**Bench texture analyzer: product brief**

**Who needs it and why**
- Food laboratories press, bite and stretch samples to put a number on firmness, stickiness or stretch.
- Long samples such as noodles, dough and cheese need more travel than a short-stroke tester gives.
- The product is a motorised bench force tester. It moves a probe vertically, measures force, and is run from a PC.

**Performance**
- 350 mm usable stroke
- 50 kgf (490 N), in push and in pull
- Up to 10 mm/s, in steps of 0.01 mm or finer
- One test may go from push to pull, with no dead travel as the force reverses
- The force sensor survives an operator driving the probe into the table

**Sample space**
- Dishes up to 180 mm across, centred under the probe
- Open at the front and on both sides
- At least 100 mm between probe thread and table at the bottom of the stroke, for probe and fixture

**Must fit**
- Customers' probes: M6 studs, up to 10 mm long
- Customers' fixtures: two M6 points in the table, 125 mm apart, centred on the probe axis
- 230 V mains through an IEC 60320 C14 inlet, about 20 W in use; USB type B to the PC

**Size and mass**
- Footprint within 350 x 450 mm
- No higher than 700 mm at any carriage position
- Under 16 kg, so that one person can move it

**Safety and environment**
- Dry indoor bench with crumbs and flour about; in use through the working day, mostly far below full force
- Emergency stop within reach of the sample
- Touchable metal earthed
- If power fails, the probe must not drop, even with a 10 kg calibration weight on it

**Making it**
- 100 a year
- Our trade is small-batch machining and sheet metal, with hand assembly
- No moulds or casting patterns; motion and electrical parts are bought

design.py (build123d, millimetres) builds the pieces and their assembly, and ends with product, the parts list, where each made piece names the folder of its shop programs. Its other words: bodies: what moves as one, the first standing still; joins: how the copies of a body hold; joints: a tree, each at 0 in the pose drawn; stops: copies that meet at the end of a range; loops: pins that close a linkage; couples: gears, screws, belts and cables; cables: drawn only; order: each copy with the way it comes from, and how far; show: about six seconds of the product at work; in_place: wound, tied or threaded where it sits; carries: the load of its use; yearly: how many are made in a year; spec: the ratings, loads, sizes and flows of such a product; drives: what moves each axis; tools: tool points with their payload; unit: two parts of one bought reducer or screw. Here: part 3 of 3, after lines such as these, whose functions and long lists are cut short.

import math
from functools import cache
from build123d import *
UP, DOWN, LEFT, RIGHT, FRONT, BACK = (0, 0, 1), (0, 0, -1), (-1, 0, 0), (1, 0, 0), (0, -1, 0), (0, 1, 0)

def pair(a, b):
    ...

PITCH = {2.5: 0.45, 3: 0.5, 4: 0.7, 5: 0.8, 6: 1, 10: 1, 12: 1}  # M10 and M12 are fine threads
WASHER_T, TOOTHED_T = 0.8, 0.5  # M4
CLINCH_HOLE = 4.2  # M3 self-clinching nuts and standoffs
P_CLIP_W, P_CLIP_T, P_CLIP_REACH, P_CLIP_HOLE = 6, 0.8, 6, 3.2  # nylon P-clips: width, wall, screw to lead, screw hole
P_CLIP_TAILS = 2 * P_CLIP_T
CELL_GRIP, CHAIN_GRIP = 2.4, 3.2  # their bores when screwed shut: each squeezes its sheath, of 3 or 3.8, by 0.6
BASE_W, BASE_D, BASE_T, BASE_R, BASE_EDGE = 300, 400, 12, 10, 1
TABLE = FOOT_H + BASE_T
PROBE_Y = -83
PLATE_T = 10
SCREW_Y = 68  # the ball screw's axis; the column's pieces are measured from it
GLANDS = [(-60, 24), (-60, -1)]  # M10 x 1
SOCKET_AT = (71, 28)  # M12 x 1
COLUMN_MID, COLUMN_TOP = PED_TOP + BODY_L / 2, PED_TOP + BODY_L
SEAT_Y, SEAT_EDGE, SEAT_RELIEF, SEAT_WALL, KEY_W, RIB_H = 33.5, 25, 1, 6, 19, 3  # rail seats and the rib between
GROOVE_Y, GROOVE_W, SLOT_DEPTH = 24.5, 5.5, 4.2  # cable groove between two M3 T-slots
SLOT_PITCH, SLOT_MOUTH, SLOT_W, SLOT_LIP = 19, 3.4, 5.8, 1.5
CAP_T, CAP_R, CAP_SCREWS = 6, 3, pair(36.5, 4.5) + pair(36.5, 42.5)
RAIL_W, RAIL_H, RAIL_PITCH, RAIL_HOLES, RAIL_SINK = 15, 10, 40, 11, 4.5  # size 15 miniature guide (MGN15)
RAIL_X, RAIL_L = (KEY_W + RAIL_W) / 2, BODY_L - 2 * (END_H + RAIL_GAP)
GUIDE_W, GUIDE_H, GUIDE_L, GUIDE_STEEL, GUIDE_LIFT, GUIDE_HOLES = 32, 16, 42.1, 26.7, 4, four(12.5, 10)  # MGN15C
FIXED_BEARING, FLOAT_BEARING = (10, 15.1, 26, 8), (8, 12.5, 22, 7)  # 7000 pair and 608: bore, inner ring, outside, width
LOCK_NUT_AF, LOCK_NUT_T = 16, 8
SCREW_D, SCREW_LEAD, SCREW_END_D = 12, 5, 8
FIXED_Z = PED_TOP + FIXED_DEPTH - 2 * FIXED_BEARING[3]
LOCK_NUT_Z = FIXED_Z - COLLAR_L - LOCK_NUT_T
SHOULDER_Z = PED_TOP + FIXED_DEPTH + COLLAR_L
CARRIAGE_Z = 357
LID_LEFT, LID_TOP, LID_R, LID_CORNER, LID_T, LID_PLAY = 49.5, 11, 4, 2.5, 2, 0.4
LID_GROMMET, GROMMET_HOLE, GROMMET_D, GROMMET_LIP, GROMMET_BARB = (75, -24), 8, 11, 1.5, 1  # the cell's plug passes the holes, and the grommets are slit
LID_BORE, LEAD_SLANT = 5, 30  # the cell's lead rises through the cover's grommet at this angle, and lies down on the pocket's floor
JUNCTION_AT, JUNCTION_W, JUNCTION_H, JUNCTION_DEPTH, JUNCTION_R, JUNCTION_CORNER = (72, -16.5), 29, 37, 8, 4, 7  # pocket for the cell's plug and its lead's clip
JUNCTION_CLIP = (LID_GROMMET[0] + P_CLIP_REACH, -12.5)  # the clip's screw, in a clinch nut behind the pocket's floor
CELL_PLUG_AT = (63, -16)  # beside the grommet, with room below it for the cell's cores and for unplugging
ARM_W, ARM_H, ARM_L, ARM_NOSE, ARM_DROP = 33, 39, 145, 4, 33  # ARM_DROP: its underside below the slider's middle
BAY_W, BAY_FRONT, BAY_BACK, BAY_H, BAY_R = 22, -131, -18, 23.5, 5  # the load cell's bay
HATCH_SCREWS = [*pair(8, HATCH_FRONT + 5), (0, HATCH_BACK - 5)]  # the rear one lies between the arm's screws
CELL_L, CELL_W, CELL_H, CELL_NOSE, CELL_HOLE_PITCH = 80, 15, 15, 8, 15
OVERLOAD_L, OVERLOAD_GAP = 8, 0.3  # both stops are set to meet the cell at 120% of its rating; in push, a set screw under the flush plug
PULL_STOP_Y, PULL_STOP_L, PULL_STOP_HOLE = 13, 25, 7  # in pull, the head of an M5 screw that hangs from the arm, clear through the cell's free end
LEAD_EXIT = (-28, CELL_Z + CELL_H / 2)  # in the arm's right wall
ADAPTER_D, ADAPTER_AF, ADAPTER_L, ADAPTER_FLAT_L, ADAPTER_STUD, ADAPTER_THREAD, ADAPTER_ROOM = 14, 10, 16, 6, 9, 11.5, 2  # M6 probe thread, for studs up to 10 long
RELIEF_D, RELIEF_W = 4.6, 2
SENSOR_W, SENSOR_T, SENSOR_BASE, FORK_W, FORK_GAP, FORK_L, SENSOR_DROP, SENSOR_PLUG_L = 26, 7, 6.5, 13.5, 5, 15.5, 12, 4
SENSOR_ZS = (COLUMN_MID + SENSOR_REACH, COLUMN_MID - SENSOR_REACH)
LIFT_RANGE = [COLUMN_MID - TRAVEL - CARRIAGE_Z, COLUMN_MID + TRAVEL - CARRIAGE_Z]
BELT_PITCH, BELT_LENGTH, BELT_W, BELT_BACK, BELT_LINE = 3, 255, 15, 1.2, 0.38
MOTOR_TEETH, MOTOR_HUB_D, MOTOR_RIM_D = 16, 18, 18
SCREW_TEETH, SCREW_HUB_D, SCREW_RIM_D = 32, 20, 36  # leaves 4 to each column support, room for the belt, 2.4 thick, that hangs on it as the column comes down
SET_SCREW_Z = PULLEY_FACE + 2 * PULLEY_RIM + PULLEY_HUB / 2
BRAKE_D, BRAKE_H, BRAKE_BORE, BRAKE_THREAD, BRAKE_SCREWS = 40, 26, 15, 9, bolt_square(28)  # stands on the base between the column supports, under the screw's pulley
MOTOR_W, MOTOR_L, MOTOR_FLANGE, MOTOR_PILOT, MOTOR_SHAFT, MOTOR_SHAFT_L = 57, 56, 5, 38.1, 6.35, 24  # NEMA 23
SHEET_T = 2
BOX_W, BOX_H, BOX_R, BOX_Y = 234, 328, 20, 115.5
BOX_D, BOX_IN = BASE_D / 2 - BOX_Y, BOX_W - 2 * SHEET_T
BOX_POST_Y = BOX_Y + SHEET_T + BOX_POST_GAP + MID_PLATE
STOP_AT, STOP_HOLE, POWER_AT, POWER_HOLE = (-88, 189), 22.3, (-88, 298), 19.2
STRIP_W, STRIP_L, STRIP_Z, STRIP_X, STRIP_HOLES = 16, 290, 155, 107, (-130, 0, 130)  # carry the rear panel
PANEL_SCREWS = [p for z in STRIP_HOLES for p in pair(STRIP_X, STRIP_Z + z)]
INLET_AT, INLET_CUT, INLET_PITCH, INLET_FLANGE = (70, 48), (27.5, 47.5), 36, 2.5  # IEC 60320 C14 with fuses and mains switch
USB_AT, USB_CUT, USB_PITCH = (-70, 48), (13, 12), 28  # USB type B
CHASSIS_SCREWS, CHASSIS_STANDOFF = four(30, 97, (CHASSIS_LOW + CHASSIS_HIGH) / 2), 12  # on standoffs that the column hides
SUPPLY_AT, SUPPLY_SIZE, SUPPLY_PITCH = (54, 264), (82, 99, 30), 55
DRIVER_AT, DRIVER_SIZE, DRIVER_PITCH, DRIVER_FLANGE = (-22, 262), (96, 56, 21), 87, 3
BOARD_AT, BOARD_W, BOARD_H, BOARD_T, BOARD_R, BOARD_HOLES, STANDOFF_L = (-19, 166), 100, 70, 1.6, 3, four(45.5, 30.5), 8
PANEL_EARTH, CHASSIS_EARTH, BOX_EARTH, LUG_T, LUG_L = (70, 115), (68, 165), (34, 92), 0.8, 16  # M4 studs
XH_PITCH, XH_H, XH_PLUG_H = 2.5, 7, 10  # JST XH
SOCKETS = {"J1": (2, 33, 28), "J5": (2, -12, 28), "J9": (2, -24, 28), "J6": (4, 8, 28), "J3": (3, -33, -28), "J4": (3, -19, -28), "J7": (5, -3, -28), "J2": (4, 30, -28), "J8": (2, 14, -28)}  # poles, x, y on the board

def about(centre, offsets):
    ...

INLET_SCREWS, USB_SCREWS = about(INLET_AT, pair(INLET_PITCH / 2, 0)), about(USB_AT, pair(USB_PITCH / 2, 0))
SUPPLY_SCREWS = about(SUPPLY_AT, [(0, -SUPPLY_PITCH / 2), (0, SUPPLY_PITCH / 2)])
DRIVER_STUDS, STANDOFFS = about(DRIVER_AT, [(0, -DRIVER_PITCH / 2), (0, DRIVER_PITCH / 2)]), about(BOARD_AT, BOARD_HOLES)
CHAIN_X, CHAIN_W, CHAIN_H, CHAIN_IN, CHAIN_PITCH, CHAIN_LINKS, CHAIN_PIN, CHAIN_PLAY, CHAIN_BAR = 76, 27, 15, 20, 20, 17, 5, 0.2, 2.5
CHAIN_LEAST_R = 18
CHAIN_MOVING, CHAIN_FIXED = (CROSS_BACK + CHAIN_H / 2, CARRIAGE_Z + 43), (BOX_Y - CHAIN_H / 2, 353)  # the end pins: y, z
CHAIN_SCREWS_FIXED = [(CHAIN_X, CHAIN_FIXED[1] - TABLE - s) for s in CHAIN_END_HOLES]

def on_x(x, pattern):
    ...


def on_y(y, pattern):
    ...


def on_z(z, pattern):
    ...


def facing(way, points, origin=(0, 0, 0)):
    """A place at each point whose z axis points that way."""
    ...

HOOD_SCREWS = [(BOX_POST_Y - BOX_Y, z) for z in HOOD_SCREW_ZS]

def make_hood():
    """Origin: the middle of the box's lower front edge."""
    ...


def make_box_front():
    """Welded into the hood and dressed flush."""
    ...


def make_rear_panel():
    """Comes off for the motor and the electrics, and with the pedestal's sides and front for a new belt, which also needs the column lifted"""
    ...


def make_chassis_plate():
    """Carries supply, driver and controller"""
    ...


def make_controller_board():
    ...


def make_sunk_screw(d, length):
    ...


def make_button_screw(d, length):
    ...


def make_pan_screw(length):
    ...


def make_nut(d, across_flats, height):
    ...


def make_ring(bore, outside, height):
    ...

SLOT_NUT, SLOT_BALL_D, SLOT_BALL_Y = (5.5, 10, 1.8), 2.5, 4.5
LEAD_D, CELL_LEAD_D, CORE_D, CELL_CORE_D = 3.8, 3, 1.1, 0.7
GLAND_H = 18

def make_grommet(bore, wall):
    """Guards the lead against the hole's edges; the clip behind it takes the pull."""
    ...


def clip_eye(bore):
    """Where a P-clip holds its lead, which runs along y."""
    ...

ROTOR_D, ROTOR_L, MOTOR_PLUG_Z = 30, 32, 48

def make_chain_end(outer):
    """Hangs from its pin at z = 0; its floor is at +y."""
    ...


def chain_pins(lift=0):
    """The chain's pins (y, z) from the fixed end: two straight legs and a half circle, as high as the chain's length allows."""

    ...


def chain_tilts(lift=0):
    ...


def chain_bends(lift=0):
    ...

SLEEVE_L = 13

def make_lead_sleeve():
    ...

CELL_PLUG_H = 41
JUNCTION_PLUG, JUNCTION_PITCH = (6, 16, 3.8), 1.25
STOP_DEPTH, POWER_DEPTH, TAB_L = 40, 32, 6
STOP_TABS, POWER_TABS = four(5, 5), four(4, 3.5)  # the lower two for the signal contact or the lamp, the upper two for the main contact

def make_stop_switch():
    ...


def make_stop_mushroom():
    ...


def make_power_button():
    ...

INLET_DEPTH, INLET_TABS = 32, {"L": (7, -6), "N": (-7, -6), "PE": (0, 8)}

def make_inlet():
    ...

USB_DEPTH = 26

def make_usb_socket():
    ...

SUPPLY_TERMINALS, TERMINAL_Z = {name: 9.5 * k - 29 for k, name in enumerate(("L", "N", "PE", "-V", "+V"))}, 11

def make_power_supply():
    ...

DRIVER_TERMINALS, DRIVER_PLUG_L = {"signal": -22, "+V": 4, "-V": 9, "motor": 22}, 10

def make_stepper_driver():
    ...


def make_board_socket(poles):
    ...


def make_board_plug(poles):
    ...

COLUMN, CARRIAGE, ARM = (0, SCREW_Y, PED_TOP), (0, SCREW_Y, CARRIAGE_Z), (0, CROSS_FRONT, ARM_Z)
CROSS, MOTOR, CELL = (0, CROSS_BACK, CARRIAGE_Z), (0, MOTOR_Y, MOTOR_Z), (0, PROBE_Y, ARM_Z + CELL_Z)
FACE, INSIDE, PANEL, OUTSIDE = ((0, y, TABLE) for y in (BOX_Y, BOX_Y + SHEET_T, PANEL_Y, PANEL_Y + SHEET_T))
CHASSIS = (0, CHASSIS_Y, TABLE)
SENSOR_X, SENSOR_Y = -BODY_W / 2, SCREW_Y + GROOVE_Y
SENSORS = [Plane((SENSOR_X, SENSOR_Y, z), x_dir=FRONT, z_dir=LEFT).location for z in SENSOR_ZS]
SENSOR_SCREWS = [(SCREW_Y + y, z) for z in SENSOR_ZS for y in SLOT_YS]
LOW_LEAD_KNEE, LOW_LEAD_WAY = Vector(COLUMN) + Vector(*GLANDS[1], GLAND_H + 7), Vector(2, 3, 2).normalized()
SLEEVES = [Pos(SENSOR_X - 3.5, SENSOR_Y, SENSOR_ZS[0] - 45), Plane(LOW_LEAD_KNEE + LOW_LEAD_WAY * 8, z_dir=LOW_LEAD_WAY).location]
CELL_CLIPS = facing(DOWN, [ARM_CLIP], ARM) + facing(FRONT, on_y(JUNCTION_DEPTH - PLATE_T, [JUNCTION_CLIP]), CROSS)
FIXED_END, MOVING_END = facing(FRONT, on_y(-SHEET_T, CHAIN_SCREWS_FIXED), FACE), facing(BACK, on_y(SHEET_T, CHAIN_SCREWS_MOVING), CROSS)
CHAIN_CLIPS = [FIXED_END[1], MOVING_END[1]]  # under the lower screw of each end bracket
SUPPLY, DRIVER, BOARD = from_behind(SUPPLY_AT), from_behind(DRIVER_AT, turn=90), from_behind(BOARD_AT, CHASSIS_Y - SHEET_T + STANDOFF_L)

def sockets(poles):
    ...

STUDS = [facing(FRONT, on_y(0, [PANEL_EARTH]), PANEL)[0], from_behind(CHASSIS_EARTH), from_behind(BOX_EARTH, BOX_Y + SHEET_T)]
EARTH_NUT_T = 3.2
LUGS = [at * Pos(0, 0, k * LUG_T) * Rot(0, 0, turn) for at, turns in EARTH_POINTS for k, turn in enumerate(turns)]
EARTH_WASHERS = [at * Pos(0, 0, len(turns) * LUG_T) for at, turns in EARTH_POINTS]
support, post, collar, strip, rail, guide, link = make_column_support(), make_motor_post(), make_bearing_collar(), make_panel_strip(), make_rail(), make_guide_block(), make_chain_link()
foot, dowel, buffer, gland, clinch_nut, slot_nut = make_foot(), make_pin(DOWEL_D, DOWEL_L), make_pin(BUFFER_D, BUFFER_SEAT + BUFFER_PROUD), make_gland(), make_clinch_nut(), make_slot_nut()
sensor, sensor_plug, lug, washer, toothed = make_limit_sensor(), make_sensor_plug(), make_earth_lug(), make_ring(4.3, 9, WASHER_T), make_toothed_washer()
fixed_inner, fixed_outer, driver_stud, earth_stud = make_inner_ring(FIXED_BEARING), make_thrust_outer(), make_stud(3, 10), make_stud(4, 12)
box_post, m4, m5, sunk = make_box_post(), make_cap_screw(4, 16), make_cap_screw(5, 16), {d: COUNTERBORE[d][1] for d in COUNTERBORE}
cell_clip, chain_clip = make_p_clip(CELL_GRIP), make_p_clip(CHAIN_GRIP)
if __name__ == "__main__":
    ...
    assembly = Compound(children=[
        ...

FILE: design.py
        *[at * make_sunk_screw(2.5, 6) for at in facing(DOWN, on_z(0, HATCH_SCREWS), ARM)],  # Arm cover screw
        facing(RIGHT, on_x(ARM_W / 2, [LEAD_EXIT]), ARM)[0] * make_grommet(CELL_LEAD_D, (ARM_W - BAY_W) / 2),  # Arm grommet-1
        *[at * cell_clip for at in CELL_CLIPS],  # Cell lead clip
        *[at * Pos(0, 0, P_CLIP_TAILS) * make_pan_screw(6) for at in CELL_CLIPS],  # Clip screw
        facing(BACK, on_y(0, [JUNCTION_CLIP]), CROSS)[0] * clinch_nut,  # Clip nut-1

        *[at * sensor for at in SENSORS],  # Limit sensor
        *[at * Pos(0, -SENSOR_DROP, 0) * sensor_plug for at in SENSORS],  # Sensor plug
        *[at * make_lead_sleeve() for at in SLEEVES],  # Lead sleeve
        *[at * make_pan_screw(10) for at in facing(LEFT, on_x(SENSOR_X - SENSOR_BASE, SENSOR_SCREWS))],  # Sensor screw
        *[at * slot_nut for at in facing(LEFT, on_x(SENSOR_X + SLOT_LIP, SENSOR_SCREWS))],  # Slot nut
        Pos(CHAIN_X, *CHAIN_FIXED) * make_chain_end(outer=True),  # Fixed chain end-1
        *[Pos(CHAIN_X, *pin) * Rot(tilt, 0, 0) * link for pin, tilt in zip(chain_pins(), chain_tilts())],  # Chain link
        Pos(CHAIN_X, *CHAIN_MOVING) * Rot(0, 0, 180) * make_chain_end(outer=False),  # Moving chain end-1
        *[at * chain_clip for at in CHAIN_CLIPS],  # Chain lead clip
        *[at * Pos(0, 0, z) * make_pan_screw(8) for at, z in zip(FIXED_END, (0, P_CLIP_TAILS))],  # Fixed end screw
        *[at * Pos(0, 0, z) * make_pan_screw(10) for at, z in zip(MOVING_END, (0, P_CLIP_TAILS))],  # Moving end screw

        *[Pos(side * BOX_IN / 2, BOX_POST_Y, TABLE) * Rot(0, 0, turn) * box_post for side, turn in ((-1, 180), (1, 0))],  # Box post
        Pos(FACE) * make_hood(),  # Hood-1
        Pos(INSIDE) * Rot(90, 0, 0) * make_box_front(),  # Box front-1
        *[at * strip for at in facing(FRONT, on_y(0, pair(STRIP_X, STRIP_Z)), PANEL)],  # Panel strip
        *[at * clinch_nut for at in facing(FRONT, on_y(-SHEET_T, PANEL_SCREWS), PANEL)],  # Strip nut
        *[at * clinch_nut for at in facing(BACK, on_y(0, CHAIN_SCREWS_FIXED), INSIDE)],  # Chain nut
        *[at * make_sunk_screw(4, 12) for way in (LEFT, RIGHT) for at in facing(way, on_x(way[0] * BOX_W / 2, HOOD_SCREWS), FACE)],  # Hood screw
        facing(FRONT, on_y(0, [STOP_AT]), FACE)[0] * make_stop_switch(),  # Stop switch-1
        facing(FRONT, on_y(0, [STOP_AT]), FACE)[0] * make_stop_mushroom(),  # Stop mushroom-1
        facing(BACK, on_y(0, [STOP_AT]), INSIDE)[0] * make_ring(22, 29, 5),  # Stop nut-1
        facing(FRONT, on_y(0, [POWER_AT]), FACE)[0] * make_power_button(),  # Power button-1
        facing(BACK, on_y(0, [POWER_AT]), INSIDE)[0] * make_nut(19, 22, 3),  # Power nut-1
        Pos(OUTSIDE) * Rot(90, 0, 0) * make_rear_panel(),  # Rear panel-1
        *[at * make_pan_screw(6) for at in facing(BACK, on_y(0, PANEL_SCREWS), OUTSIDE)],  # Panel screw
        facing(FRONT, on_y(0, [INLET_AT]), OUTSIDE)[0] * make_inlet(),  # Mains inlet-1
        *[at * make_nut(3, 5.5, 2.4) for at in facing(FRONT, on_y(0, INLET_SCREWS), PANEL)],  # Inlet nut
        *[at * make_sunk_screw(3, 8) for at in facing(BACK, on_y(INLET_FLANGE, INLET_SCREWS), OUTSIDE)],  # Inlet screw
        facing(FRONT, on_y(0, [USB_AT]), PANEL)[0] * make_usb_socket(),  # USB socket-1
        *[at * make_pan_screw(6) for at in facing(BACK, on_y(0, USB_SCREWS), OUTSIDE)],  # USB screw

        *[at * make_ring(3, CLINCH_HOLE, CHASSIS_STANDOFF) for at in facing(BACK, on_y(0, CHASSIS_SCREWS), FACE)],  # Chassis standoff
        Pos(CHASSIS) * Rot(90, 0, 0) * make_chassis_plate(),  # Chassis plate-1
        *[at * make_pan_screw(6) for at in facing(BACK, on_y(0, CHASSIS_SCREWS), CHASSIS)],  # Chassis screw
        SUPPLY * make_power_supply(),  # Power supply-1
        *[at * make_pan_screw(6) for at in facing(FRONT, on_y(-SHEET_T, SUPPLY_SCREWS), CHASSIS)],  # Supply screw
        DRIVER * make_stepper_driver(),  # Stepper driver-1
        *[at * driver_stud for at in facing(BACK, on_y(-SHEET_T, DRIVER_STUDS), CHASSIS)],  # Driver stud
        *[at * make_nut(3, 5.5, 2.4) for at in facing(BACK, on_y(DRIVER_FLANGE, DRIVER_STUDS), CHASSIS)],  # Driver nut
        *[at * make_ring(3, CLINCH_HOLE, STANDOFF_L) for at in facing(BACK, on_y(-SHEET_T, STANDOFFS), CHASSIS)],  # Board standoff
        BOARD * make_controller_board(),  # Controller board-1
        *[BOARD * Pos(x, y, BOARD_T) * make_pan_screw(6) for x, y in BOARD_HOLES],  # Board screw
        *[at * make_board_socket(2) for at in sockets(2)],  # Two-pole socket
        *[at * make_board_socket(3) for at in sockets(3)],  # Three-pole socket
        *[at * make_board_socket(4) for at in sockets(4)],  # Four-pole socket
        *[at * make_board_socket(5) for at in sockets(5)],  # Five-pole socket
        *[at * make_board_plug(2) for at in sockets(2)],  # Two-pole plug
        *[at * make_board_plug(3) for at in sockets(3)],  # Three-pole plug
        *[at * make_board_plug(4) for at in sockets(4)],  # Four-pole plug
        *[at * make_board_plug(5) for at in sockets(5)],  # Five-pole plug
        *[at * Pos(0, 0, -SHEET_T) * earth_stud for at in STUDS],  # Earth stud
        *[at * lug for at in LUGS],  # Earth lug
        *[at * toothed for at in EARTH_WASHERS],  # Toothed washer
        *[at * Pos(0, 0, TOOTHED_T) * make_nut(4, 7, EARTH_NUT_T) for at in EARTH_WASHERS[:-1]],  # Earth nut
        EARTH_WASHERS[-1] * Pos(0, 0, TOOTHED_T) * make_button_screw(4, 10),  # Earth screw-1
    ])


# ================================================================ wiring
def laid(body, corners, radius):
    """Points and directions of a lead that runs straight from corner to corner, and bends to that radius at each."""
    corners = [Vector(c) for c in corners]
    ways = [(b - a).normalized() for a, b in zip(corners, corners[1:])]
    points = [(corners[0], ways[0])]
    for corner, a, b in zip(corners[1:], ways, ways[1:]):
        reach = radius * math.tan(math.radians(a.get_angle(b)) / 2)
        points += [(corner - a * reach, a), (corner + b * reach, b)]
    points.append((corners[-1], ways[-1]))
    return [[body, list(p), list(way)] for (p, way), (after, _) in zip(points, points[1:] + [(Vector(), None)]) if (after - p).length > 0.2]


def lead(d, colour, *corners, body="frame", bend=3.6):
    return {"d": d, "finish": colour + " rubber", "through": laid(body, corners, bend * d)}


def spot(place, *point):
    return (place * Pos(*point)).position


def plug(ref, x=0):
    return spot(BOARD, SOCKETS[ref][1] + x, SOCKETS[ref][2], BOARD_T + XH_PLUG_H)


def moved(point, x=None, y=None, z=None):
    return Vector(*(old if new is None else new for old, new in zip(point, (x, y, z))))


def barrel(k, beyond=0):
    return spot(LUGS[k], 0, LUG_L + beyond, 1.8)


inlet = {name: Vector(OUTSIDE) + Vector(INLET_AT[0] + x, -INLET_DEPTH, INLET_AT[1] + z) for name, (x, z) in INLET_TABS.items()}
supply = {name: spot(SUPPLY, x, -SUPPLY_SIZE[1] / 2, TERMINAL_Z) for name, x in SUPPLY_TERMINALS.items()}
driver = {name: spot(DRIVER, x, -DRIVER_SIZE[1] / 2 - DRIVER_PLUG_L, TERMINAL_Z) for name, x in DRIVER_TERMINALS.items()}
power = [Vector(FACE) + Vector(p) for p in on_y(POWER_DEPTH, about(POWER_AT, POWER_TABS))]
switched = [power[2] + Vector(x, 0, 0) for x in (-1, 1)]  # two wires in one sleeve
bond = supply["-V"] - Vector(3, 0, 0)
stop = [Vector(FACE) + Vector(p) for p in on_y(STOP_DEPTH, about(STOP_AT, STOP_TABS))]
gland = [Vector(COLUMN) + Vector(*at, GLAND_H) for at in GLANDS]
round_plug = Vector(COLUMN) + Vector(*SOCKET_AT, CELL_PLUG_H)
sensor_out = [Vector(SENSOR_X - SENSOR_BASE / 2, SENSOR_Y, z - SENSOR_DROP - SENSOR_PLUG_L) for z in SENSOR_ZS]
cell_out = Vector(CELL) + Vector(0, CELL_L - CELL_NOSE, CELL_H / 2)
lid_in = Vector(CROSS) + Vector(LID_GROMMET[0], LID_T / 2 - PLATE_T, LID_GROMMET[1])
slant = Vector(0, 1, math.tan(math.radians(LEAD_SLANT)))
sheath_end = spot(CELL_CLIPS[1], *clip_eye(CELL_GRIP)) + Vector(0, 0, P_CLIP_W)  # the cell's sheath runs on past its clip
fixed_grip, moving_grip = (spot(at, *clip_eye(CHAIN_GRIP)) for at in CHAIN_CLIPS)
junction = Vector(CROSS) + Vector(CELL_PLUG_AT[0], JUNCTION_DEPTH - PLATE_T - JUNCTION_PLUG[2] / 2, CELL_PLUG_AT[1])
motor_plug = Vector(MOTOR) + Vector(MOTOR_W / 2 + 8, 0, MOTOR_PLUG_Z)
usb = Vector(PANEL) + Vector(USB_AT[0], -USB_DEPTH, USB_AT[1])
groove_x, beside, pin = SENSOR_X + SLOT_DEPTH / 2, Vector(2, 0, 0), XH_PITCH / 2
WIRE_D, THIN_D = 2, 1.5  # 0.75 and 0.25 mm2
TIGHT_BEND = 3.1  # diameters, where a clip keeps the lead still

links = [f"link {k + 1}" for k in range(CHAIN_LINKS)]
pins = chain_pins()
in_chain = [[name, [CHAIN_X, (a[0] + b[0]) / 2, (a[1] + b[1]) / 2], [0, (a[0] - b[0]) / CHAIN_PITCH, (a[1] - b[1]) / CHAIN_PITCH]] for name, a, b in zip(links, pins, pins[1:])][::-1]
chain_in, chain_out = Vector(CHAIN_X, *CHAIN_MOVING), Vector(CHAIN_X, *CHAIN_FIXED)
outlet, cell_end = (junction + Vector(0, 0, way * JUNCTION_PLUG[1] / 2) for way in (1, -1))
arm_out = Vector(ARM) + Vector(ARM_W / 2, *LEAD_EXIT)
sleeve_low = [spot(at, 0, 0, 1) for at in SLEEVES]
cell_socket = Vector(COLUMN) + Vector(*SOCKET_AT, -12)
BROWN, BLUE, EARTH, RED, PALE = "#6b4226", "#2f55a4", "#8fb02a", "#c0281e", "#d9d8d3"


def cell_core(k, colour):
    """A slack loop from the sheath's end, down between clip and plug, and up into the plug's lower end; k counts from the middle of the four."""
    start, end = sheath_end + Vector(0, k * CELL_CORE_D, 0), cell_end - Vector(k * JUNCTION_PITCH, 0, 0)
    high, low = start + Vector(0, 0, 5), moved(end, y=start.Y, z=end.Z - 7)
    down = moved(high, x=start.X - 5)
    return lead(CELL_CORE_D, colour, start, high, down, moved(down, z=low.Z), low, end, body="carriage", bend=TIGHT_BEND)


def into_chain(grip, end_pin):
    """Corners from a clip on an end bracket, past the upper screw's head, to the middle of the chain."""
    return [grip, grip + Vector(0, 0, 7), end_pin - Vector(0, 0, 4), end_pin]


# Mains, 100 to 240 V, 0.5 A: inlet with two T1A fuses and two-pole switch -> supply, and nowhere else. Earth: inlet -> panel stud -> chassis stud -> supply, box stud and box post.
#   A lead from the chassis stud bonds the supply's -V, and so the USB's and the load cell's ground, to earth.
# 24 V, 2.2 A, from the supply through the power button: -> stop button's first NC contact -> stepper driver (3.2 A peak) -> motor (2 A a phase); and -> controller J1 (0.4 A) -> brake (J8, 0.3 A).
# 5 V, 0.5 A, from the controller's regulator: load cell (J2, through the round plug, the drag chain and the junction plug), upper and lower limit sensor (J3, J4),
#   stop button's second NC contact (J5), step, direction and enable to the driver (J6), the power button's lamp (J9). USB: rear socket -> J7. There is no encoder.
#   The brake's transistor needs both the program's order and the closed contact at J5, so the stop button makes the brake grip without the program.
#   The USB lead alone has a five-pole plug, with its screen on the fifth, so that it and the load cell's or the driver's lead can't change places.
#   A break in any of the load cell's four cores stops the axis: J2's signal poles are biased past full scale, and the controller watches the bridge's middle voltage.
#   P-clips hold the cell's sheath in the arm's bay and in the junction pocket, and the chain's lead on both end brackets, so that no pull reaches the cell, the cores or the junction plug.
# What leads to the rear panel hangs in a loop, so that the panel can be laid down. The harness's ties, the silicone that keeps the upper sensor's lead in its groove,
#   and the cores that fan out from a sheath to the poles of its plug aren't drawn
cables = [
    lead(WIRE_D, BROWN, inlet["L"], moved(inlet["L"], y=150), moved(inlet["L"], y=150, z=40), (106, 150, 40), (106, 150, 226), moved(supply["L"], z=226), supply["L"]),
    lead(WIRE_D, BLUE, inlet["N"], moved(inlet["N"], y=146), moved(inlet["N"], y=146, z=36), (102, 146, 36), (102, 146, 218), moved(supply["N"], z=218), supply["N"]),
    lead(WIRE_D, EARTH, inlet["PE"], moved(inlet["PE"], y=155), moved(inlet["PE"], y=155, z=112), moved(barrel(0), z=112), barrel(0)),
    lead(WIRE_D, EARTH, barrel(1), barrel(1, 10), (96, 180, 70), (96, 158, 70), moved(barrel(2, 12), y=158), barrel(2, 12), barrel(2)),
    lead(WIRE_D, EARTH, barrel(3), barrel(3, 8), moved(supply["PE"], z=232), supply["PE"]),
    lead(WIRE_D, EARTH, barrel(4), barrel(4, 38), barrel(7, 18), barrel(7)),
    lead(WIRE_D, EARTH, barrel(5), barrel(5, 10), moved(barrel(5, 10), z=128), barrel(8, 16), barrel(8)),
    lead(WIRE_D, EARTH, barrel(6), barrel(6, 8), moved(bond, z=228), bond),
    lead(WIRE_D, RED, supply["+V"], moved(supply["+V"], z=232), moved(supply["+V"], y=164, z=232), moved(power[3], x=supply["+V"].X, y=164), moved(power[3], y=164), power[3]),
    lead(WIRE_D, RED, switched[0], moved(switched[0], y=165), moved(switched[0], x=-109, y=165), moved(stop[2], x=-109, y=165), moved(stop[2], y=165), stop[2]),
    lead(WIRE_D, RED, stop[3], moved(stop[3], y=165), moved(driver["+V"], x=-78, y=165), moved(driver["+V"], x=-78), driver["+V"]),
    lead(WIRE_D, "black", supply["-V"], moved(supply["-V"], z=228), moved(supply["-V"], y=169, z=228), (11, 169, 228), moved(driver["-V"], x=11, y=169), moved(driver["-V"], x=-72, y=169), moved(driver["-V"], x=-72), driver["-V"]),
    lead(THIN_D, RED, switched[1], moved(switched[1], y=172), moved(plug("J1", -pin), y=172, z=switched[1].Z), moved(plug("J1", -pin), y=172), plug("J1", -pin)),
    lead(THIN_D, "black", supply["-V"] + beside, moved(supply["-V"] + beside, z=204), moved(supply["-V"] + beside, y=161, z=204), (-38, 161, 204), moved(plug("J1", pin), y=161), plug("J1", pin)),
    *[lead(THIN_D, "grey", tab, moved(tab, y=y), moved(tab, x=-20, y=y), moved(plug("J5", x), y=y), plug("J5", x)) for tab, x, y in ((stop[1], pin, 172), (stop[0], -pin, 175))],
    *[lead(THIN_D, "grey", tab, moved(tab, y=y), moved(plug("J9", x), y=y, z=tab.Z), moved(plug("J9", x), y=y), plug("J9", x)) for tab, x, y in ((power[1], pin, 175), (power[0], -pin, 178))],
    lead(2.5, "grey", plug("J6"), moved(plug("J6"), y=159), moved(plug("J6"), y=159, z=driver["signal"].Z), moved(driver["signal"], x=-72, y=159), moved(driver["signal"], x=-72), driver["signal"]),
    lead(4, "black", driver["motor"], moved(driver["motor"], x=-76), moved(driver["motor"], x=-76, y=183), moved(driver["motor"], x=56, y=183), (56, 183, 175), moved(motor_plug, x=56), motor_plug),
    lead(4, "black", usb, moved(usb, y=152), moved(usb, y=152, z=42), (-102, 152, 42), (-102, 180, 120), moved(plug("J7"), x=-102, y=180), moved(plug("J7"), y=180), plug("J7")),
    lead(2.5, "grey", (0, SCREW_Y + BRAKE_D / 2, 40), (0, 124, 40), (-66, 124, 40), (-66, 160, 152), moved(plug("J8"), y=160), plug("J8")),
    lead(LEAD_D, "black", cell_socket, moved(cell_socket, z=66), (52, 120, 66), (52, 142, 66), (52, 144, 178), (-25, 166, 178), moved(plug("J2"), y=166), plug("J2")),
    {"d": CELL_LEAD_D, "finish": "black rubber", "through": [
        *laid("carriage", [cell_out, moved(cell_out, y=arm_out.Y), moved(arm_out, x=20)], TIGHT_BEND * CELL_LEAD_D), ["carriage", [58, 22, 325], [1, 0.5, -0.1]],
        *laid("carriage", [lid_in - slant, lid_in + slant * (sheath_end.Y - lid_in.Y), sheath_end], TIGHT_BEND * CELL_LEAD_D)]},
    *[cell_core(k - 1.5, colour) for k, colour in enumerate((RED, "white", "green", "black"))],
    {"d": LEAD_D, "finish": "black rubber", "through": [
        *laid("carriage", [outlet, outlet + Vector(0, 0, 5), moving_grip - Vector(0, 0, 11), *into_chain(moving_grip, chain_in)], TIGHT_BEND * LEAD_D), *in_chain,
        *laid("frame", into_chain(fixed_grip, chain_out)[::-1], TIGHT_BEND * LEAD_D),
        *laid("frame", [fixed_grip - Vector(0, 0, P_CLIP_W), moved(fixed_grip, z=310), moved(chain_out, x=80, z=270), moved(round_plug, x=68, z=225), moved(round_plug, z=170), round_plug], 70)]},
    lead(LEAD_D, PALE, sleeve_low[0], moved(sleeve_low[0], z=494), (groove_x, SENSOR_Y, 470), (groove_x, SENSOR_Y, 145), moved(gland[0], z=128), moved(gland[0], z=72), (-60, 140, 72),
         (-60, 173, 153), (-10, 173, 153), moved(plug("J3"), y=173), plug("J3")),
    lead(LEAD_D, PALE, sleeve_low[1], LOW_LEAD_KNEE, moved(gland[1], z=60), (-53, 146, 60), (-53, 166, 151), (-22, 166, 151), moved(plug("J4"), y=166), plug("J4")),
    *[lead(CORE_D, colour, out + Vector(0, k * XH_PITCH, 0), out + Vector(0, k * XH_PITCH, -3), spot(at, 0, k * CORE_D, SLEEVE_L + 3), spot(at, 0, k * CORE_D, 1))
      for out, at in zip(sensor_out, SLEEVES) for k, colour in ((1, BROWN), (0, "white"), (-1, BLUE))],
]


def copies(name, which):
    return [f"{name}-{k}" for k in (range(1, which + 1) if isinstance(which, int) else which)]


def put(what, way, travel):
    return {"put": what if isinstance(what, list) else [what], "from": list(way), "travel": travel}


def made(folder, material, finish, **more):
    return {"folder": folder, "material": material, "finish": finish, **more}


def bought(name, finish, material, grams, *threads, **more):
    return {"bought": name, "finish": finish, "material": material, "grams": grams, **({"threads": list(threads)} if threads else {}), **more}


def screw(name, finish="stainless steel"):
    return {"bought": name, "finish": finish}


def thread(d, start, end, male=False, pitch=None):
    return {"male": male, "d": d, "pitch": pitch or PITCH[d], "from": list(start), "to": list(end)}


LOOP_PIN, FREE_PINS = 6, (2, 15)  # the chain's two halves meet at the first; the other two find their own angle
chain_bodies = ["frame", *links, "carriage"]


def chain_hinge(k, bend):
    """Pin k of the chain: it bends one way to its least radius, and the other way only by its play."""
    most = 2 * math.degrees(math.asin(CHAIN_PITCH / 2 / CHAIN_LEAST_R))
    play = math.degrees(math.atan(2 * CHAIN_PLAY / CHAIN_H)) if k else 0  # the first link lies against the box
    on, moves = chain_bodies[k : k + 2][:: 1 if k < LOOP_PIN else -1]
    return {"name": f"chain {k + 1}", "type": "hinge", "on": on, "moves": moves, "at": [CHAIN_X, *pins[k]], "axis": RIGHT if k < LOOP_PIN else LEFT, "range": [-play - bend, most - bend], "limp": True}


def strokes(*moves):
    steps, now, rest = [], 0, chain_bends()
    for to, seconds in moves:
        count = math.ceil(2 * abs(to - now) / CHAIN_PITCH)
        for k in range(1, count + 1):
            lift = now + (to - now) * k / count
            bends = {f"chain {n + 1}": round(b - a, 3) for n, (a, b) in enumerate(zip(rest, chain_bends(lift))) if n not in (LOOP_PIN, *FREE_PINS)}
            steps.append({"move": {"lift": lift, **bends}, "seconds": seconds / count, "steady": True})
        now = to
    return steps


PLATE, PROFILE, SHEET, STAINLESS = "aluminium 6061-T6", "aluminium 6063-T6", "aluminium 5052-H32", "stainless steel 304"
BRIGHT, DARK, BLACK = "aluminium", "#5c5b59 paint", "black plastic"
RATED_FORCE = 490  # 50 kgf
BALL_SCREW = "rolled ball screw 1205 C7 with flanged nut, preloaded by oversize balls to 130 N, no axial play, ends machined to drawing, FK10 type below"
STEPPER = "stepper motor NEMA 23 x 56, 1.8 degrees, 2 A, 1.2 N m"
BRAKE = "spring-applied brake 24 V, 0.3 A, 0.5 N m, 40 x 26, with hub, bore 8"
THRUST = "angular contact bearing 7000A ZZ 10x26x8, matched pair DF (face to face), P5, ground for a preload of 200 N"  # neither row is unloaded below 560 N, in push or pull
DRAG_CHAIN = "drag chain 10 x 20, R18, pitch 20, 17 links with end brackets"
STOP = "emergency stop switch 22 mm, twist release, 2 NC contacts 24 V 6 A"
POWER = "latching push-button switch 19 mm, stainless, 24 V DC 5 A, with a 5 V LED ring"
ROUND_PLUG = "round cable plug M12, 4 poles, screened"
board_sockets = copies("Two-pole socket", 4) + copies("Three-pole socket", 2) + copies("Four-pole socket", 2) + copies("Five-pole socket", 1)
board_plugs = [name.replace("socket", "plug") for name in board_sockets]

product = {
    "name": "Long-stroke texture analyzer",
    "yearly": 100,
    "pieces": {
        "Base plate": made("base_plate", PLATE, DARK),
        "Left side": made("left_side", PLATE, BRIGHT),
        "Right side": made("right_side", PLATE, BRIGHT),
        "Pedestal front": made("pedestal_front", PLATE, BRIGHT),
        "Pedestal top": made("pedestal_top", PLATE, BRIGHT),
        "Name plate": made("name_plate", SHEET, BRIGHT),
        "Column support": made("column_support", PLATE, BRIGHT),
        "Box post": made("box_post", PLATE, BRIGHT),
        "Motor plate": made("motor_plate", PLATE, BRIGHT),
        "Motor post": made("motor_post", PLATE, BRIGHT),
        "Column body": made("column_body", PROFILE, BRIGHT),
        "Front cover": made("front_cover", PROFILE, BRIGHT),
        "Top cap": made("top_cap", PLATE, BRIGHT),
        "Lower block": made("lower_block", PLATE, "black anodised"),
        "Upper block": made("upper_block", PLATE, "black anodised"),
        "Bearing retainer": made("bearing_retainer", "free-cutting steel 11SMnPb30", "blackened steel"),
        "Bearing collar": made("bearing_collar", "free-cutting steel 11SMnPb30", "blackened steel"),
        "Slider": made("slider", PLATE, BRIGHT),
        "Carriage plate": made("carriage_plate", PLATE, BRIGHT),
        "Junction cover": made("junction_cover", SHEET, BRIGHT),
        "Arm": made("arm", PLATE, BRIGHT),
        "Arm cover": made("arm_cover", SHEET, BRIGHT),
        "Cell spacer": made("cell_spacer", STAINLESS, "stainless steel"),
        "Probe adapter": made("probe_adapter", "stainless steel 303", "stainless steel", threads=[thread(6, (0, 0, ADAPTER_STUD), (0, 0, RELIEF_W), male=True), thread(6, (0, 0, -ADAPTER_L), (0, 0, ADAPTER_THREAD - ADAPTER_L))]),
        "Sensor flag": made("sensor_flag", STAINLESS, "stainless steel"),
        "Hood": made("hood", SHEET, DARK),
        "Box front": made("box_front", SHEET, DARK),
        "Panel strip": made("panel_strip", SHEET, DARK),
        "Rear panel": made("rear_panel", SHEET, DARK),
        "Chassis plate": made("chassis_plate", SHEET, BRIGHT),
        "Controller board": made("controller_board", "FR4", "green plastic"),

        "Rail": bought(f"miniature guide rail MGN15 x {RAIL_L}, black chromed", "blackened steel", "bearing steel 100Cr6", 483),
        "Guide block": bought("miniature guide block MGN15C with wipers, light preload", "steel", "bearing steel 100Cr6", 59, *(thread(3, (x, -GUIDE_H, z), (x, 4 - GUIDE_H, z)) for x, z in GUIDE_HOLES)),
        "Ball screw": bought(BALL_SCREW, "steel", "hardened shaft steel", 440, thread(10, (0, 0, LOCK_NUT_Z - 1 - SHOULDER_Z), (0, 0, LOCK_NUT_Z + LOCK_NUT_T + 2 - SHOULDER_Z), male=True)),
        "Ball nut": bought(BALL_SCREW, "steel", "case-hardening steel 16MnCr5", 120),
        "Thrust bearing outer": bought(THRUST, "steel", "bearing steel 100Cr6", 13),
        "Thrust bearing inner": bought(THRUST, "steel", "bearing steel 100Cr6", 6),
        "Top bearing outer": {"bought": "BEARING 608"},
        "Top bearing inner": {"bought": "BEARING 608"},
        "Retaining clip": {"bought": "DIN6799 6"},
        "Lock nut": bought("bearing lock nut RN10, M10 x 1, with brass pad", "blackened steel", "steel C45", 10, thread(10, (0, 0, 0), (0, 0, LOCK_NUT_T)), thread(3, (0, -LOCK_NUT_AF / 2, LOCK_NUT_T / 2), (0, -5, LOCK_NUT_T / 2))),
        "Buffer": bought("polyurethane buffer 8 x 12, 95 Shore A", "black rubber", "TPU", 1),
        "Brake": bought(BRAKE, "black paint", "steel", 170, *(thread(3, (x, y, 0), (x, y, BRAKE_THREAD)) for x, y in BRAKE_SCREWS)),
        "Brake hub": bought(BRAKE, "steel", "steel", 6),
        "Motor": bought(STEPPER, "black paint", "steel", 530),
        "Motor rotor": bought(STEPPER, "steel", "steel", 170),
        "Screw pulley": bought(f"timing pulley HTD 3M, {SCREW_TEETH} teeth, for 15 mm belt, bore 8", BRIGHT, PLATE, 36, thread(4, (0, -SCREW_HUB_D / 2, SET_SCREW_Z), (0, -SCREW_END_D / 2, SET_SCREW_Z))),
        "Motor pulley": bought(f"timing pulley HTD 3M, {MOTOR_TEETH} teeth, for 15 mm belt, bore 6.35", BRIGHT, PLATE, 11, thread(4, (0, -MOTOR_HUB_D / 2, SET_SCREW_Z), (0, -MOTOR_SHAFT / 2, SET_SCREW_Z))),
        "Belt": bought(f"timing belt HTD {BELT_LENGTH}-3M-15", "black rubber", "rubber CR", 10),
        "Foot": bought("rubber foot 30 x 15 with steel washer", "black rubber", "rubber NR", 12),
        "Fixed chain end": bought(DRAG_CHAIN, BLACK, "PA6-GF30", 3),
        "Chain link": bought(DRAG_CHAIN, BLACK, "PA6-GF30", 3),
        "Moving chain end": bought(DRAG_CHAIN, BLACK, "PA6-GF30", 3),

        "Load cell": bought("aluminium beam load cell 50 kg, 2 mV/V, 80 x 15 x 15, with a hole for a stop screw", BRIGHT, "aluminium 7075-T6", 40, thread(6, (0, 0, 0), (0, 0, ADAPTER_STUD + 2))),
        "Limit sensor": bought("slot photo sensor, L type, 5 mm slot, 5 to 24 V, NPN", BLACK, "PBT-GF30", 3),
        "Sensor plug": bought("keyed sensor plug, 4 poles", "white plastic", "PA6", 1),

        "Lead sleeve": bought("heat-shrink sleeve 4.8 x 13", "black rubber", "LDPE", 0.1),
        "Gland": {"bought": "GLAND M10", "finish": "#d6d5d0 plastic"},
        "Cell socket": bought("round panel socket M12 x 1, 4 poles", "chrome", "brass C360", 12, thread(12, (0, 0, 0), (0, 0, -8), male=True), thread(12, (0, 0, 3), (0, 0, 10), male=True)),
        "Round plug": bought(ROUND_PLUG, BLACK, "TPU", 8),
        "Coupling ring": bought(ROUND_PLUG, "chrome", "brass C360", 5, thread(12, (0, 0, 4), (0, 0, 11))),
        "Junction plug": bought("latching wire-to-wire connector, 4 poles, 1.25 mm", "white plastic", "PA6", 1),
        "Junction grommet": bought("slit rubber grommet 5 x 8 x 2", "black rubber", "rubber EPDM", 0.3),
        "Arm grommet": bought("slit rubber grommet 3 x 8 x 5.5", "black rubber", "rubber EPDM", 0.5),
        "Cell lead clip": bought(f"nylon cable clamp, P-clip {CELL_GRIP} x {P_CLIP_W}, for an M3 screw", BLACK, "PA6", 0.1),
        "Chain lead clip": bought(f"nylon cable clamp, P-clip {CHAIN_GRIP} x {P_CLIP_W}, for an M3 screw", BLACK, "PA6", 0.1),
        "Stop switch": bought(STOP, "#d9a441 plastic", "PA6 V0", 22, thread(22, (0, 0, -1), (0, 0, -14), male=True, pitch=1)),
        "Stop mushroom": bought(STOP, "#d9383c plastic", "PC", 8),
        "Stop nut": bought("ring nut M22 x 1", BLACK, "PA6", 2, thread(22, (0, 0, 0), (0, 0, 5), pitch=1)),
        "Power button": bought(POWER, "stainless steel", STAINLESS, 20, thread(19, (0, 0, -1), (0, 0, -16), male=True, pitch=1)),
        "Power nut": bought("panel nut M19 x 1", "chrome", "brass C360", 3, thread(19, (0, 0, 0), (0, 0, 3), pitch=1)),
        "Mains inlet": bought("mains inlet IEC 60320 C14, 250 V, with two fuses T1A 5 x 20 and a two-pole rocker switch", BLACK, "PA6 V0", 35),
        "USB socket": bought("panel socket USB type B with lead", BLACK, "PVC", 15, *(thread(3, (x, 0, 0), (x, 0, 7)) for x, _ in pair(USB_PITCH / 2, 0))),
        "Power supply": bought("enclosed power supply 100 to 240 V in, 24 V 2.2 A 50 W out", BRIGHT, SHEET, 230, *(thread(3, (0, y, 0), (0, y, 5)) for y in (-SUPPLY_PITCH / 2, SUPPLY_PITCH / 2))),
        "Stepper driver": bought("microstepping driver 24 V, 3.2 A peak, step and direction", "black paint", SHEET, 120),
        **{f"{word}-pole socket": bought(f"board socket JST XH, {n} poles, 3 A", "white plastic", "PA6 V0", 0.5) for n, word in ((2, "Two"), (3, "Three"), (4, "Four"), (5, "Five"))},
        **{f"{word}-pole plug": bought(f"keyed plug JST XH, {n} poles, 3 A", "white plastic", "PA6 V0", 0.5) for n, word in ((2, "Two"), (3, "Three"), (4, "Four"), (5, "Five"))},
        "Earth lug": bought("crimp ring terminal M4", "tin", "copper", 1),

        # The pulleys' and the lock nut's set screws and every screw in the column, the carriage and the belt stage go in with medium threadlocker, which isn't listed
        **{name: screw("ISO4762 M4x16") for name in ("Side screw", "Top screw", "Column screw", "Post screw", "Tension screw", "Wing screw")},
        **{name: screw("ISO4762 M5x16") for name in ("Base screw", "Block screw", "Arm screw")},
        **{name: screw("ISO4762 M3x12", "blackened steel") for name in ("Rail screw", "Retainer screw")},
        **{name: screw("ISO7045 M3x6") for name in ("Flag screw", "Clip screw", "Panel screw", "USB screw", "Chassis screw", "Supply screw", "Board screw")},
        **{name: screw("ISO10642 M2.5x6") for name in ("Junction screw", "Arm cover screw")},
        "Cover screw": screw("ISO7380 M4x8", "steel"),
        "Earth screw": screw("ISO7380 M4x10"),
        **{name: {"bought": "ISO2338 4x10"} for name in ("Support dowel", "Wing dowel", "Arm dowel")},
        **{name: {"bought": "CLINCH M3"} for name in ("Strip nut", "Chain nut", "Clip nut")},
        **{name: {"bought": "ISO4032 M3"} for name in ("Driver nut", "Inlet nut")},
        "Foot screw": screw("ISO4762 M4x12"),
        "Brake screw": screw("ISO4762 M3x16"),
        "Motor screw": screw("ISO4762 M4x10"),
        "Fixed end screw": screw("ISO7045 M3x8"),
        "Moving end screw": screw("ISO7045 M3x10"),
        "Inlet screw": screw("ISO10642 M3x8"),
        "Tie bolt": screw("ISO4762 M6x90", "blackened steel"),
        "Outer guide screw": screw("ISO4762 M3x25", "blackened steel"),
        "Inner guide screw": screw("ISO4762 M3x5", "blackened steel"),
        "Nut screw": screw("ISO4762 M4x20", "blackened steel"),
        "Cell screw": screw("ISO7380 M5x25", "blackened steel"),
        "Fixture screw": screw("ISO10642 M6x12"),
        "Overload screw": bought("set screw ISO 4026 M6 x 8, self-locking, with nylon patch", "blackened steel", "steel", 1.5, thread(6, (0, 0, 0), (0, 0, -OVERLOAD_L), male=True)),
        "Pull stop screw": bought("button head screw ISO 7380 M5 x 25, self-locking, with nylon patch", "blackened steel", "steel", 4.5, thread(5, (0, 0, 0), (0, 0, -PULL_STOP_L), male=True)),
        "Plug screw": screw("ISO10642 M6x8"),
        "Cap screw": screw("ISO10642 M2.5x10"),
        "Hood screw": screw("ISO10642 M4x12"),
        "Sensor screw": screw("ISO7045 M3x10"),
        "Pulley screw": screw("ISO4026 M4x6", "blackened steel"),
        "Lock screw": screw("ISO4026 M3x3", "blackened steel"),
        "Slot nut": bought("T-slot nut M3 with spring ball, 5.5 x 10", "zinc steel", "steel", 0.7, thread(3, (0, 0, 0), (0, 0, -SLOT_NUT[2]))),
        "Tension washer": {"bought": "ISO7089 M4"},
        "Driver stud": {"bought": "STUD M3x10"},
        "Earth stud": {"bought": "STUD M4x12"},
        "Board standoff": {"bought": "STANDOFF M3x8"},
        "Chassis standoff": {"bought": "STANDOFF M3x12"},
        "Earth nut": {"bought": "ISO4032 M4"},
        "Toothed washer": bought("toothed lock washer DIN 6798 A M4", "zinc steel", "spring steel", 0.1),
    },
    "bodies": {
        "frame": ["Base plate-1"],
        "carriage": ["Slider-1", *copies("Guide block", 4), *copies("Outer guide screw", 8), *copies("Inner guide screw", 8), "Ball nut-1", *copies("Nut screw", 4), "Sensor flag-1", *copies("Flag screw", 2),
                     "Carriage plate-1", *copies("Wing dowel", 2), *copies("Wing screw", 6), "Junction cover-1", *copies("Junction screw", 3), "Junction grommet-1", "Junction plug-1",
                     "Arm-1", *copies("Arm dowel", 2), *copies("Arm screw", 4), "Overload screw-1", "Pull stop screw-1", "Plug screw-1", "Load cell-1", "Cell spacer-1", *copies("Cell screw", 2), "Probe adapter-1",
                     "Arm cover-1", *copies("Arm cover screw", 3), "Arm grommet-1", *copies("Cell lead clip", 2), *copies("Clip screw", 2), "Clip nut-1", "Moving chain end-1", "Chain lead clip-2", *copies("Moving end screw", 2)],
        "screw": ["Ball screw-1", *copies("Thrust bearing inner", 2), *copies("Bearing collar", 2), "Lock nut-1", "Lock screw-1", "Top bearing inner-1", "Retaining clip-1", "Screw pulley-1", "Pulley screw-1", "Brake hub-1"],
        "rotor": ["Motor rotor-1", "Motor pulley-1", "Pulley screw-2"],
        **{name: [f"Chain link-{k + 1}"] for k, name in enumerate(links)},
    },
    "joins": [
        ["Name plate-1", "Pedestal front-1", "glue"],
        ["Junction plug-1", "Carriage plate-1", "glue"],  # its socket half is on foam tape, and the cell's half unlatches; the two are drawn as one
        ["Clip nut-1", "Carriage plate-1", "press"],
        *[[name, "Base plate-1", "press"] for name in copies("Support dowel", 4)],
        *[[name, "Pedestal top-1", "press"] for name in copies("Support dowel", (5, 6))],
        *[[name, "Slider-1", "press"] for name in copies("Wing dowel", 2)],
        *[[name, "Arm-1", "press"] for name in copies("Arm dowel", 2)],
        *[[f"Buffer-{k}", block, "press"] for block, pair_of in (("Lower block-1", (1, 2)), ("Upper block-1", (3, 4))) for k in pair_of],
        ["Retaining clip-1", "Ball screw-1", "snap"],
        ["Brake hub-1", "Ball screw-1", "glue"],  # retaining compound
        *[[name, "Hood-1", "weld"] for name in ("Box front-1", "Panel strip-1", "Panel strip-2")],  # TIG; the strips go in first, stitched between their nuts on the side away from the rear panel
        *[[f"Strip nut-{k + 1}", f"Panel strip-{k % 2 + 1}", "press"] for k in range(6)],
        *[[name, "Box front-1", "press"] for name in (*copies("Chain nut", 2), *copies("Chassis standoff", 4), "Earth stud-3")],
        *[[name, "Chassis plate-1", "press"] for name in (*copies("Driver stud", 2), *copies("Board standoff", 4), "Earth stud-2")],
        ["Earth stud-1", "Rear panel-1", "press"],
        *[[name, "Controller board-1", "solder"] for name in board_sockets],
        *[[a, b, "press"] for a, b in zip(board_plugs, board_sockets)],  # these and the next hold by their contacts and a latch, and pull off by hand
        *[[f"Sensor plug-{k}", f"Limit sensor-{k}", "press"] for k in (1, 2)],
    ],
    "joints": [
        {"name": "lift", "type": "slide", "on": "frame", "moves": "carriage", "at": [RAIL_X, SCREW_Y + SEAT_Y - RAIL_H / 2, CARRIAGE_Z], "axis": UP, "range": LIFT_RANGE},
        {"name": "ball screw", "type": "hinge", "on": "frame", "moves": "screw", "at": [0, SCREW_Y, FIXED_Z + FIXED_BEARING[3]], "axis": UP},
        {"name": "motor", "type": "hinge", "on": "frame", "moves": "rotor", "at": MOTOR, "axis": UP},
        *[chain_hinge(k, chain_bends()[k]) for k in (*range(LOOP_PIN), *range(CHAIN_LINKS, LOOP_PIN, -1))],
    ],
    "loops": [{"between": chain_bodies[LOOP_PIN : LOOP_PIN + 2], "at": [CHAIN_X, *pins[LOOP_PIN]], "axis": RIGHT}],
    "stops": [{"joint": "lift", "at": LIFT_RANGE[0], "between": ["Slider-1", "Buffer-1"]}, {"joint": "lift", "at": LIFT_RANGE[1], "between": ["Slider-1", "Buffer-3"]}],
    "couples": [
        {"follows": "ball screw", "drive": "lift", "ratio": -360 / SCREW_LEAD, "between": ["Ball screw-1", "Ball nut-1"], "unit": True},
        {"follows": "motor", "drive": "ball screw", "between": ["Motor pulley-1", "Screw pulley-1"], "belt": "Belt-1"},  # the belt's teeth make it exactly 2:1
    ],
    # 0.45 N m running and 0.8 N m at full current, through 2:1 at 97%, less 0.03 N m for the drag of the preloaded nut and bearings, and a 5 mm lead at 90%
    # Without current the brake holds the screw with 0.5 N m; a 50 kg weight and the carriage turn it with 0.36 N m.
    "drives": [{"joint": "lift", "by": ["Motor-1", "Motor rotor-1"], "rated": 950, "peak": 1700, "speed": 10, "brake": True}],
    "tools": [{"on": "Probe adapter-1", "at": [0, PROBE_Y, CELL[2] - ADAPTER_L], "payload_kg": 50}],
    "cables": cables,
    "order": [
        {"group": "thrust pair", "steps": [  # as they were matched: thin faces together, and the V across both outer rings unbroken
            {"put": ["Thrust bearing outer-2", "Thrust bearing inner-2"]},
            put(["Thrust bearing outer-1", "Thrust bearing inner-1"], DOWN, 10),
        ]},
        {"group": "column", "steps": [
            {"put": ["Column body-1"]},
            put(copies("Rail", 2), FRONT, 40),
            put(copies("Rail screw", 22), FRONT, 45),
            put(copies("Guide block", (1, 2)), DOWN, 260),
            put(copies("Guide block", (3, 4)), UP, 260),
            put("Slider-1", FRONT, 25),  # held with its shoulder against the left guide blocks while its screws go in
            put(copies("Outer guide screw", 8) + copies("Inner guide screw", 8), FRONT, 45),
            put(copies("Wing dowel", 2), FRONT, 10),
            put(["Ball screw-1", "Ball nut-1"], UP, 595),
            put("Bearing collar-1", DOWN, 100),
            put("Lower block-1", DOWN, 105),
            put("Upper block-1", UP, 35),
            put(copies("Block screw", 8), BACK, 30),
            put(copies("Buffer", (1, 2)), UP, 15),
            put(copies("Buffer", (3, 4)), DOWN, 15),
            put("@thrust pair", DOWN, 95),
            put("Bearing retainer-1", DOWN, 80),
            put(copies("Retainer screw", 4), DOWN, 20),  # crosswise to 0.6 N m: 4 kN on the outer rings
            put("Bearing collar-2", DOWN, 80),
            put("Lock nut-1", DOWN, 70),  # 3 N m: 1.5 kN on the inner rings
            put("Lock screw-1", FRONT, 10),
            put(["Top bearing outer-1", "Top bearing inner-1"], UP, 20),
            {"put": ["Retaining clip-1"], "path": [[-7, 0, 0], [0, 0, 15]]},
            put(copies("Nut screw", 4), UP, 25),  # tightened once the slider has been run to both ends
            put(copies("Slot nut", (1, 2)), UP, 80),
            put(copies("Slot nut", (3, 4)), DOWN, 80),
            put(copies("Limit sensor", 2), LEFT, 20),
            put(copies("Sensor screw", 4), LEFT, 15),
            put("Front cover-1", UP, 520),
            put(copies("Cover screw", 4), FRONT, 15),
            put("Top cap-1", UP, 10),
            put(copies("Cap screw", 4), UP, 15),
            put("Pedestal top-1", DOWN, 80),
            put(copies("Column screw", 2) + copies("Support dowel", (5, 6)), DOWN, 25),
            put("Screw pulley-1", DOWN, 55),
            put("Pulley screw-1", FRONT, 12),
            put("Brake hub-1", DOWN, 20),
            put(copies("Gland", 2) + ["Cell socket-1"], UP, 15),
        ]},
        {"group": "motor", "steps": [
            {"put": ["Motor plate-1"]},
            put(["Motor-1", "Motor rotor-1"], UP, 30),
            put(copies("Motor screw", 4), UP, 60),
            put("Motor pulley-1", DOWN, 25),
            put("Pulley screw-2", FRONT, 12),
        ]},
        {"group": "plate", "steps": [{"put": ["Carriage plate-1"]}, put("Clip nut-1", BACK, 10)]},
        {"group": "arm", "steps": [
            {"put": ["Arm-1"]},
            put("Cell spacer-1", DOWN, 30),
            put("Load cell-1", DOWN, 30),
            put(copies("Cell screw", 2), DOWN, 40),
            put("Pull stop screw-1", DOWN, 40),
            put("Probe adapter-1", DOWN, 40),
            put("Arm grommet-1", RIGHT, 12),
            put("Cell lead clip-1", DOWN, 25),
            put("Clip screw-1", DOWN, 30),
            put("Overload screw-1", UP, 20),
            put("Plug screw-1", UP, 12),
            put("Arm cover-1", DOWN, 15),
            put(copies("Arm cover screw", 3), DOWN, 10),
            put(copies("Arm dowel", 2), BACK, 10),
            put("@plate", BACK, 10),
            put(copies("Arm screw", 4), BACK, 25),
            put("Moving chain end-1", BACK, 10),
            put("Chain lead clip-2", BACK, 20),
            put(copies("Moving end screw", 2), BACK, 25),
            put("Junction plug-1", FRONT, 12),
            put("Cell lead clip-2", FRONT, 12),  # with the cover already threaded on the lead
            put("Clip screw-2", FRONT, 15),
            put("Junction cover-1", FRONT, 10),
            put(copies("Junction screw", 3) + ["Junction grommet-1"], FRONT, 10),
        ]},
        {"group": "front", "steps": [
            {"put": ["Box front-1"]},
            put(copies("Chassis standoff", 4) + ["Earth stud-3"], FRONT, 15),
            put(copies("Chain nut", 2), BACK, 10),
        ]},
        *[{"group": f"strip {k}", "steps": [{"put": [f"Panel strip-{k}"]}, put(copies("Strip nut", range(k, 7, 2)), FRONT, 10)]} for k in (1, 2)],
        {"group": "box", "steps": [
            {"put": ["Hood-1"]},
            put("@strip 1", BACK, 15),
            put("@strip 2", BACK, 15),
            put("@front", FRONT, 15),
            put("Fixed chain end-1", FRONT, 10),
            put("Chain lead clip-1", FRONT, 20),  # opened again for the lead once that lies in the chain, with the carriage run up
            put(copies("Fixed end screw", 2), FRONT, 25),
            put(["Stop switch-1", "Stop mushroom-1"], FRONT, 45),
            put("Power button-1", FRONT, 40),
            put(["Stop nut-1", "Power nut-1"], BACK, 45),
            *[put(name, BACK, 15) for name in ("Earth lug-8", "Toothed washer-4", "Earth nut-4")],
        ]},
        {"group": "board", "steps": [
            {"put": ["Controller board-1"]},
            put(board_sockets, BACK, 10),
        ]},
        {"group": "chassis", "steps": [
            {"put": ["Chassis plate-1"]},
            put(copies("Driver stud", 2) + copies("Board standoff", 4) + ["Earth stud-2"], FRONT, 15),
            put(["Power supply-1", "Stepper driver-1"], BACK, 15),
            put(copies("Supply screw", 2), FRONT, 10),
            put("@board", BACK, 15),
            put(copies("Board screw", 4) + copies("Driver nut", 2), BACK, 25),
        ]},
        {"group": "panel", "steps": [
            {"put": ["Rear panel-1"]},
            put(["Earth stud-1", "Mains inlet-1"], BACK, 40),
            put("USB socket-1", FRONT, 15),
            put(copies("Inlet screw", 2) + copies("USB screw", 2), BACK, 12),
            put(copies("Inlet nut", 2), FRONT, 35),
            *[put(f"{name}-{k}", FRONT, 15) for k in (1, 2) for name in ("Earth lug", "Toothed washer", "Earth nut")],
        ]},
        {"put": ["Base plate-1"]},
        put(copies("Fixture screw", 2) + copies("Support dowel", 4), UP, 15),
        put(copies("Column support", 2), UP, 10),
        put("Brake-1", UP, 70),
        put(copies("Brake screw", 4), DOWN, 25),  # tightened once the column is tied down and the hub is in the brake
        put("@column", UP, 60),
        put(copies("Tie bolt", 4), DOWN, 105),
        put(copies("Motor post", 4), UP, 80),
        put(copies("Post screw", 4), DOWN, 25),
        put("@motor", UP, 40),
        {"put": ["Belt-1"], "in_place": "threaded"},  # hung on the screw's pulley before the column comes down on the brake, and laid over the motor's while the pedestal is open
        put(copies("Tension washer", 4), UP, 10),
        put(copies("Tension screw", 4), UP, 20),
        put("Pedestal front-1", FRONT, 20),
        put(copies("Top screw", 2), UP, 25),  # they lift the front off the table, against the top plate
        put("Left side-1", LEFT, 20),
        put("Right side-1", RIGHT, 20),
        put(copies("Side screw", 4), LEFT, 25),
        put(copies("Side screw", range(5, 9)), RIGHT, 25),
        put("Name plate-1", FRONT, 10),
        put(copies("Box post", 2), UP, 80),
        put(copies("Base screw", 8), DOWN, 25),  # those of the box posts are tightened only after the hood's
        put("Earth lug-9", UP, 10),
        put("Toothed washer-5", UP, 10),
        put("Earth screw-1", UP, 14),
        put(copies("Foot", 4), DOWN, 10),
        put(copies("Foot screw", 4), DOWN, 25),
        put("@box", UP, 130),
        put(copies("Hood screw", 2), LEFT, 15),
        put(copies("Hood screw", (3, 4)), RIGHT, 15),
        put("@chassis", BACK, 80),
        put(copies("Chassis screw", 4) + board_plugs, BACK, 75),
        *[put(name, BACK, 75) for name in (*copies("Earth lug", range(3, 8)), "Toothed washer-3", "Earth nut-3")],
        put("@panel", BACK, 45),
        put(copies("Panel screw", 6), BACK, 10),
        put("@arm", FRONT, 20),
        put(copies("Wing screw", 6), FRONT, 25),
        put("Sensor flag-1", LEFT, 20),
        put(copies("Flag screw", 2), LEFT, 15),
        put(copies("Sensor plug", 2), DOWN, 12),
        *[{"put": [name], "in_place": "opened"} for name in copies("Chain link", CHAIN_LINKS)],  # the chain comes in one length, and its end links are sprung onto the brackets
        put(copies("Lead sleeve", 2), LEFT, 30),
        put(["Round plug-1", "Coupling ring-1"], UP, 15),
    ],
    "show": strokes((-140, 1.2), (-175, 0.7), (-145, 0.4), (-175, 0.7), (150, 2.2), (0, 1)),
    "carries": [{"on": ["Probe adapter-1"], "newtons": RATED_FORCE}],
    "spec": {
        "size": [BASE_W, BASE_D, COLUMN_TOP + CAP_T], "grams": 14300, "volts": 230, "watts": 20,
        "loads": [{"on": "Probe adapter-1", "newtons": RATED_FORCE, "way": way} for way in (UP, DOWN)],  # compression and tension
        "mates": [["Base plate-1", "M6"], ["Probe adapter-1", "M6"], ["Motor plate-1", "NEMA 23"]],
    },
}
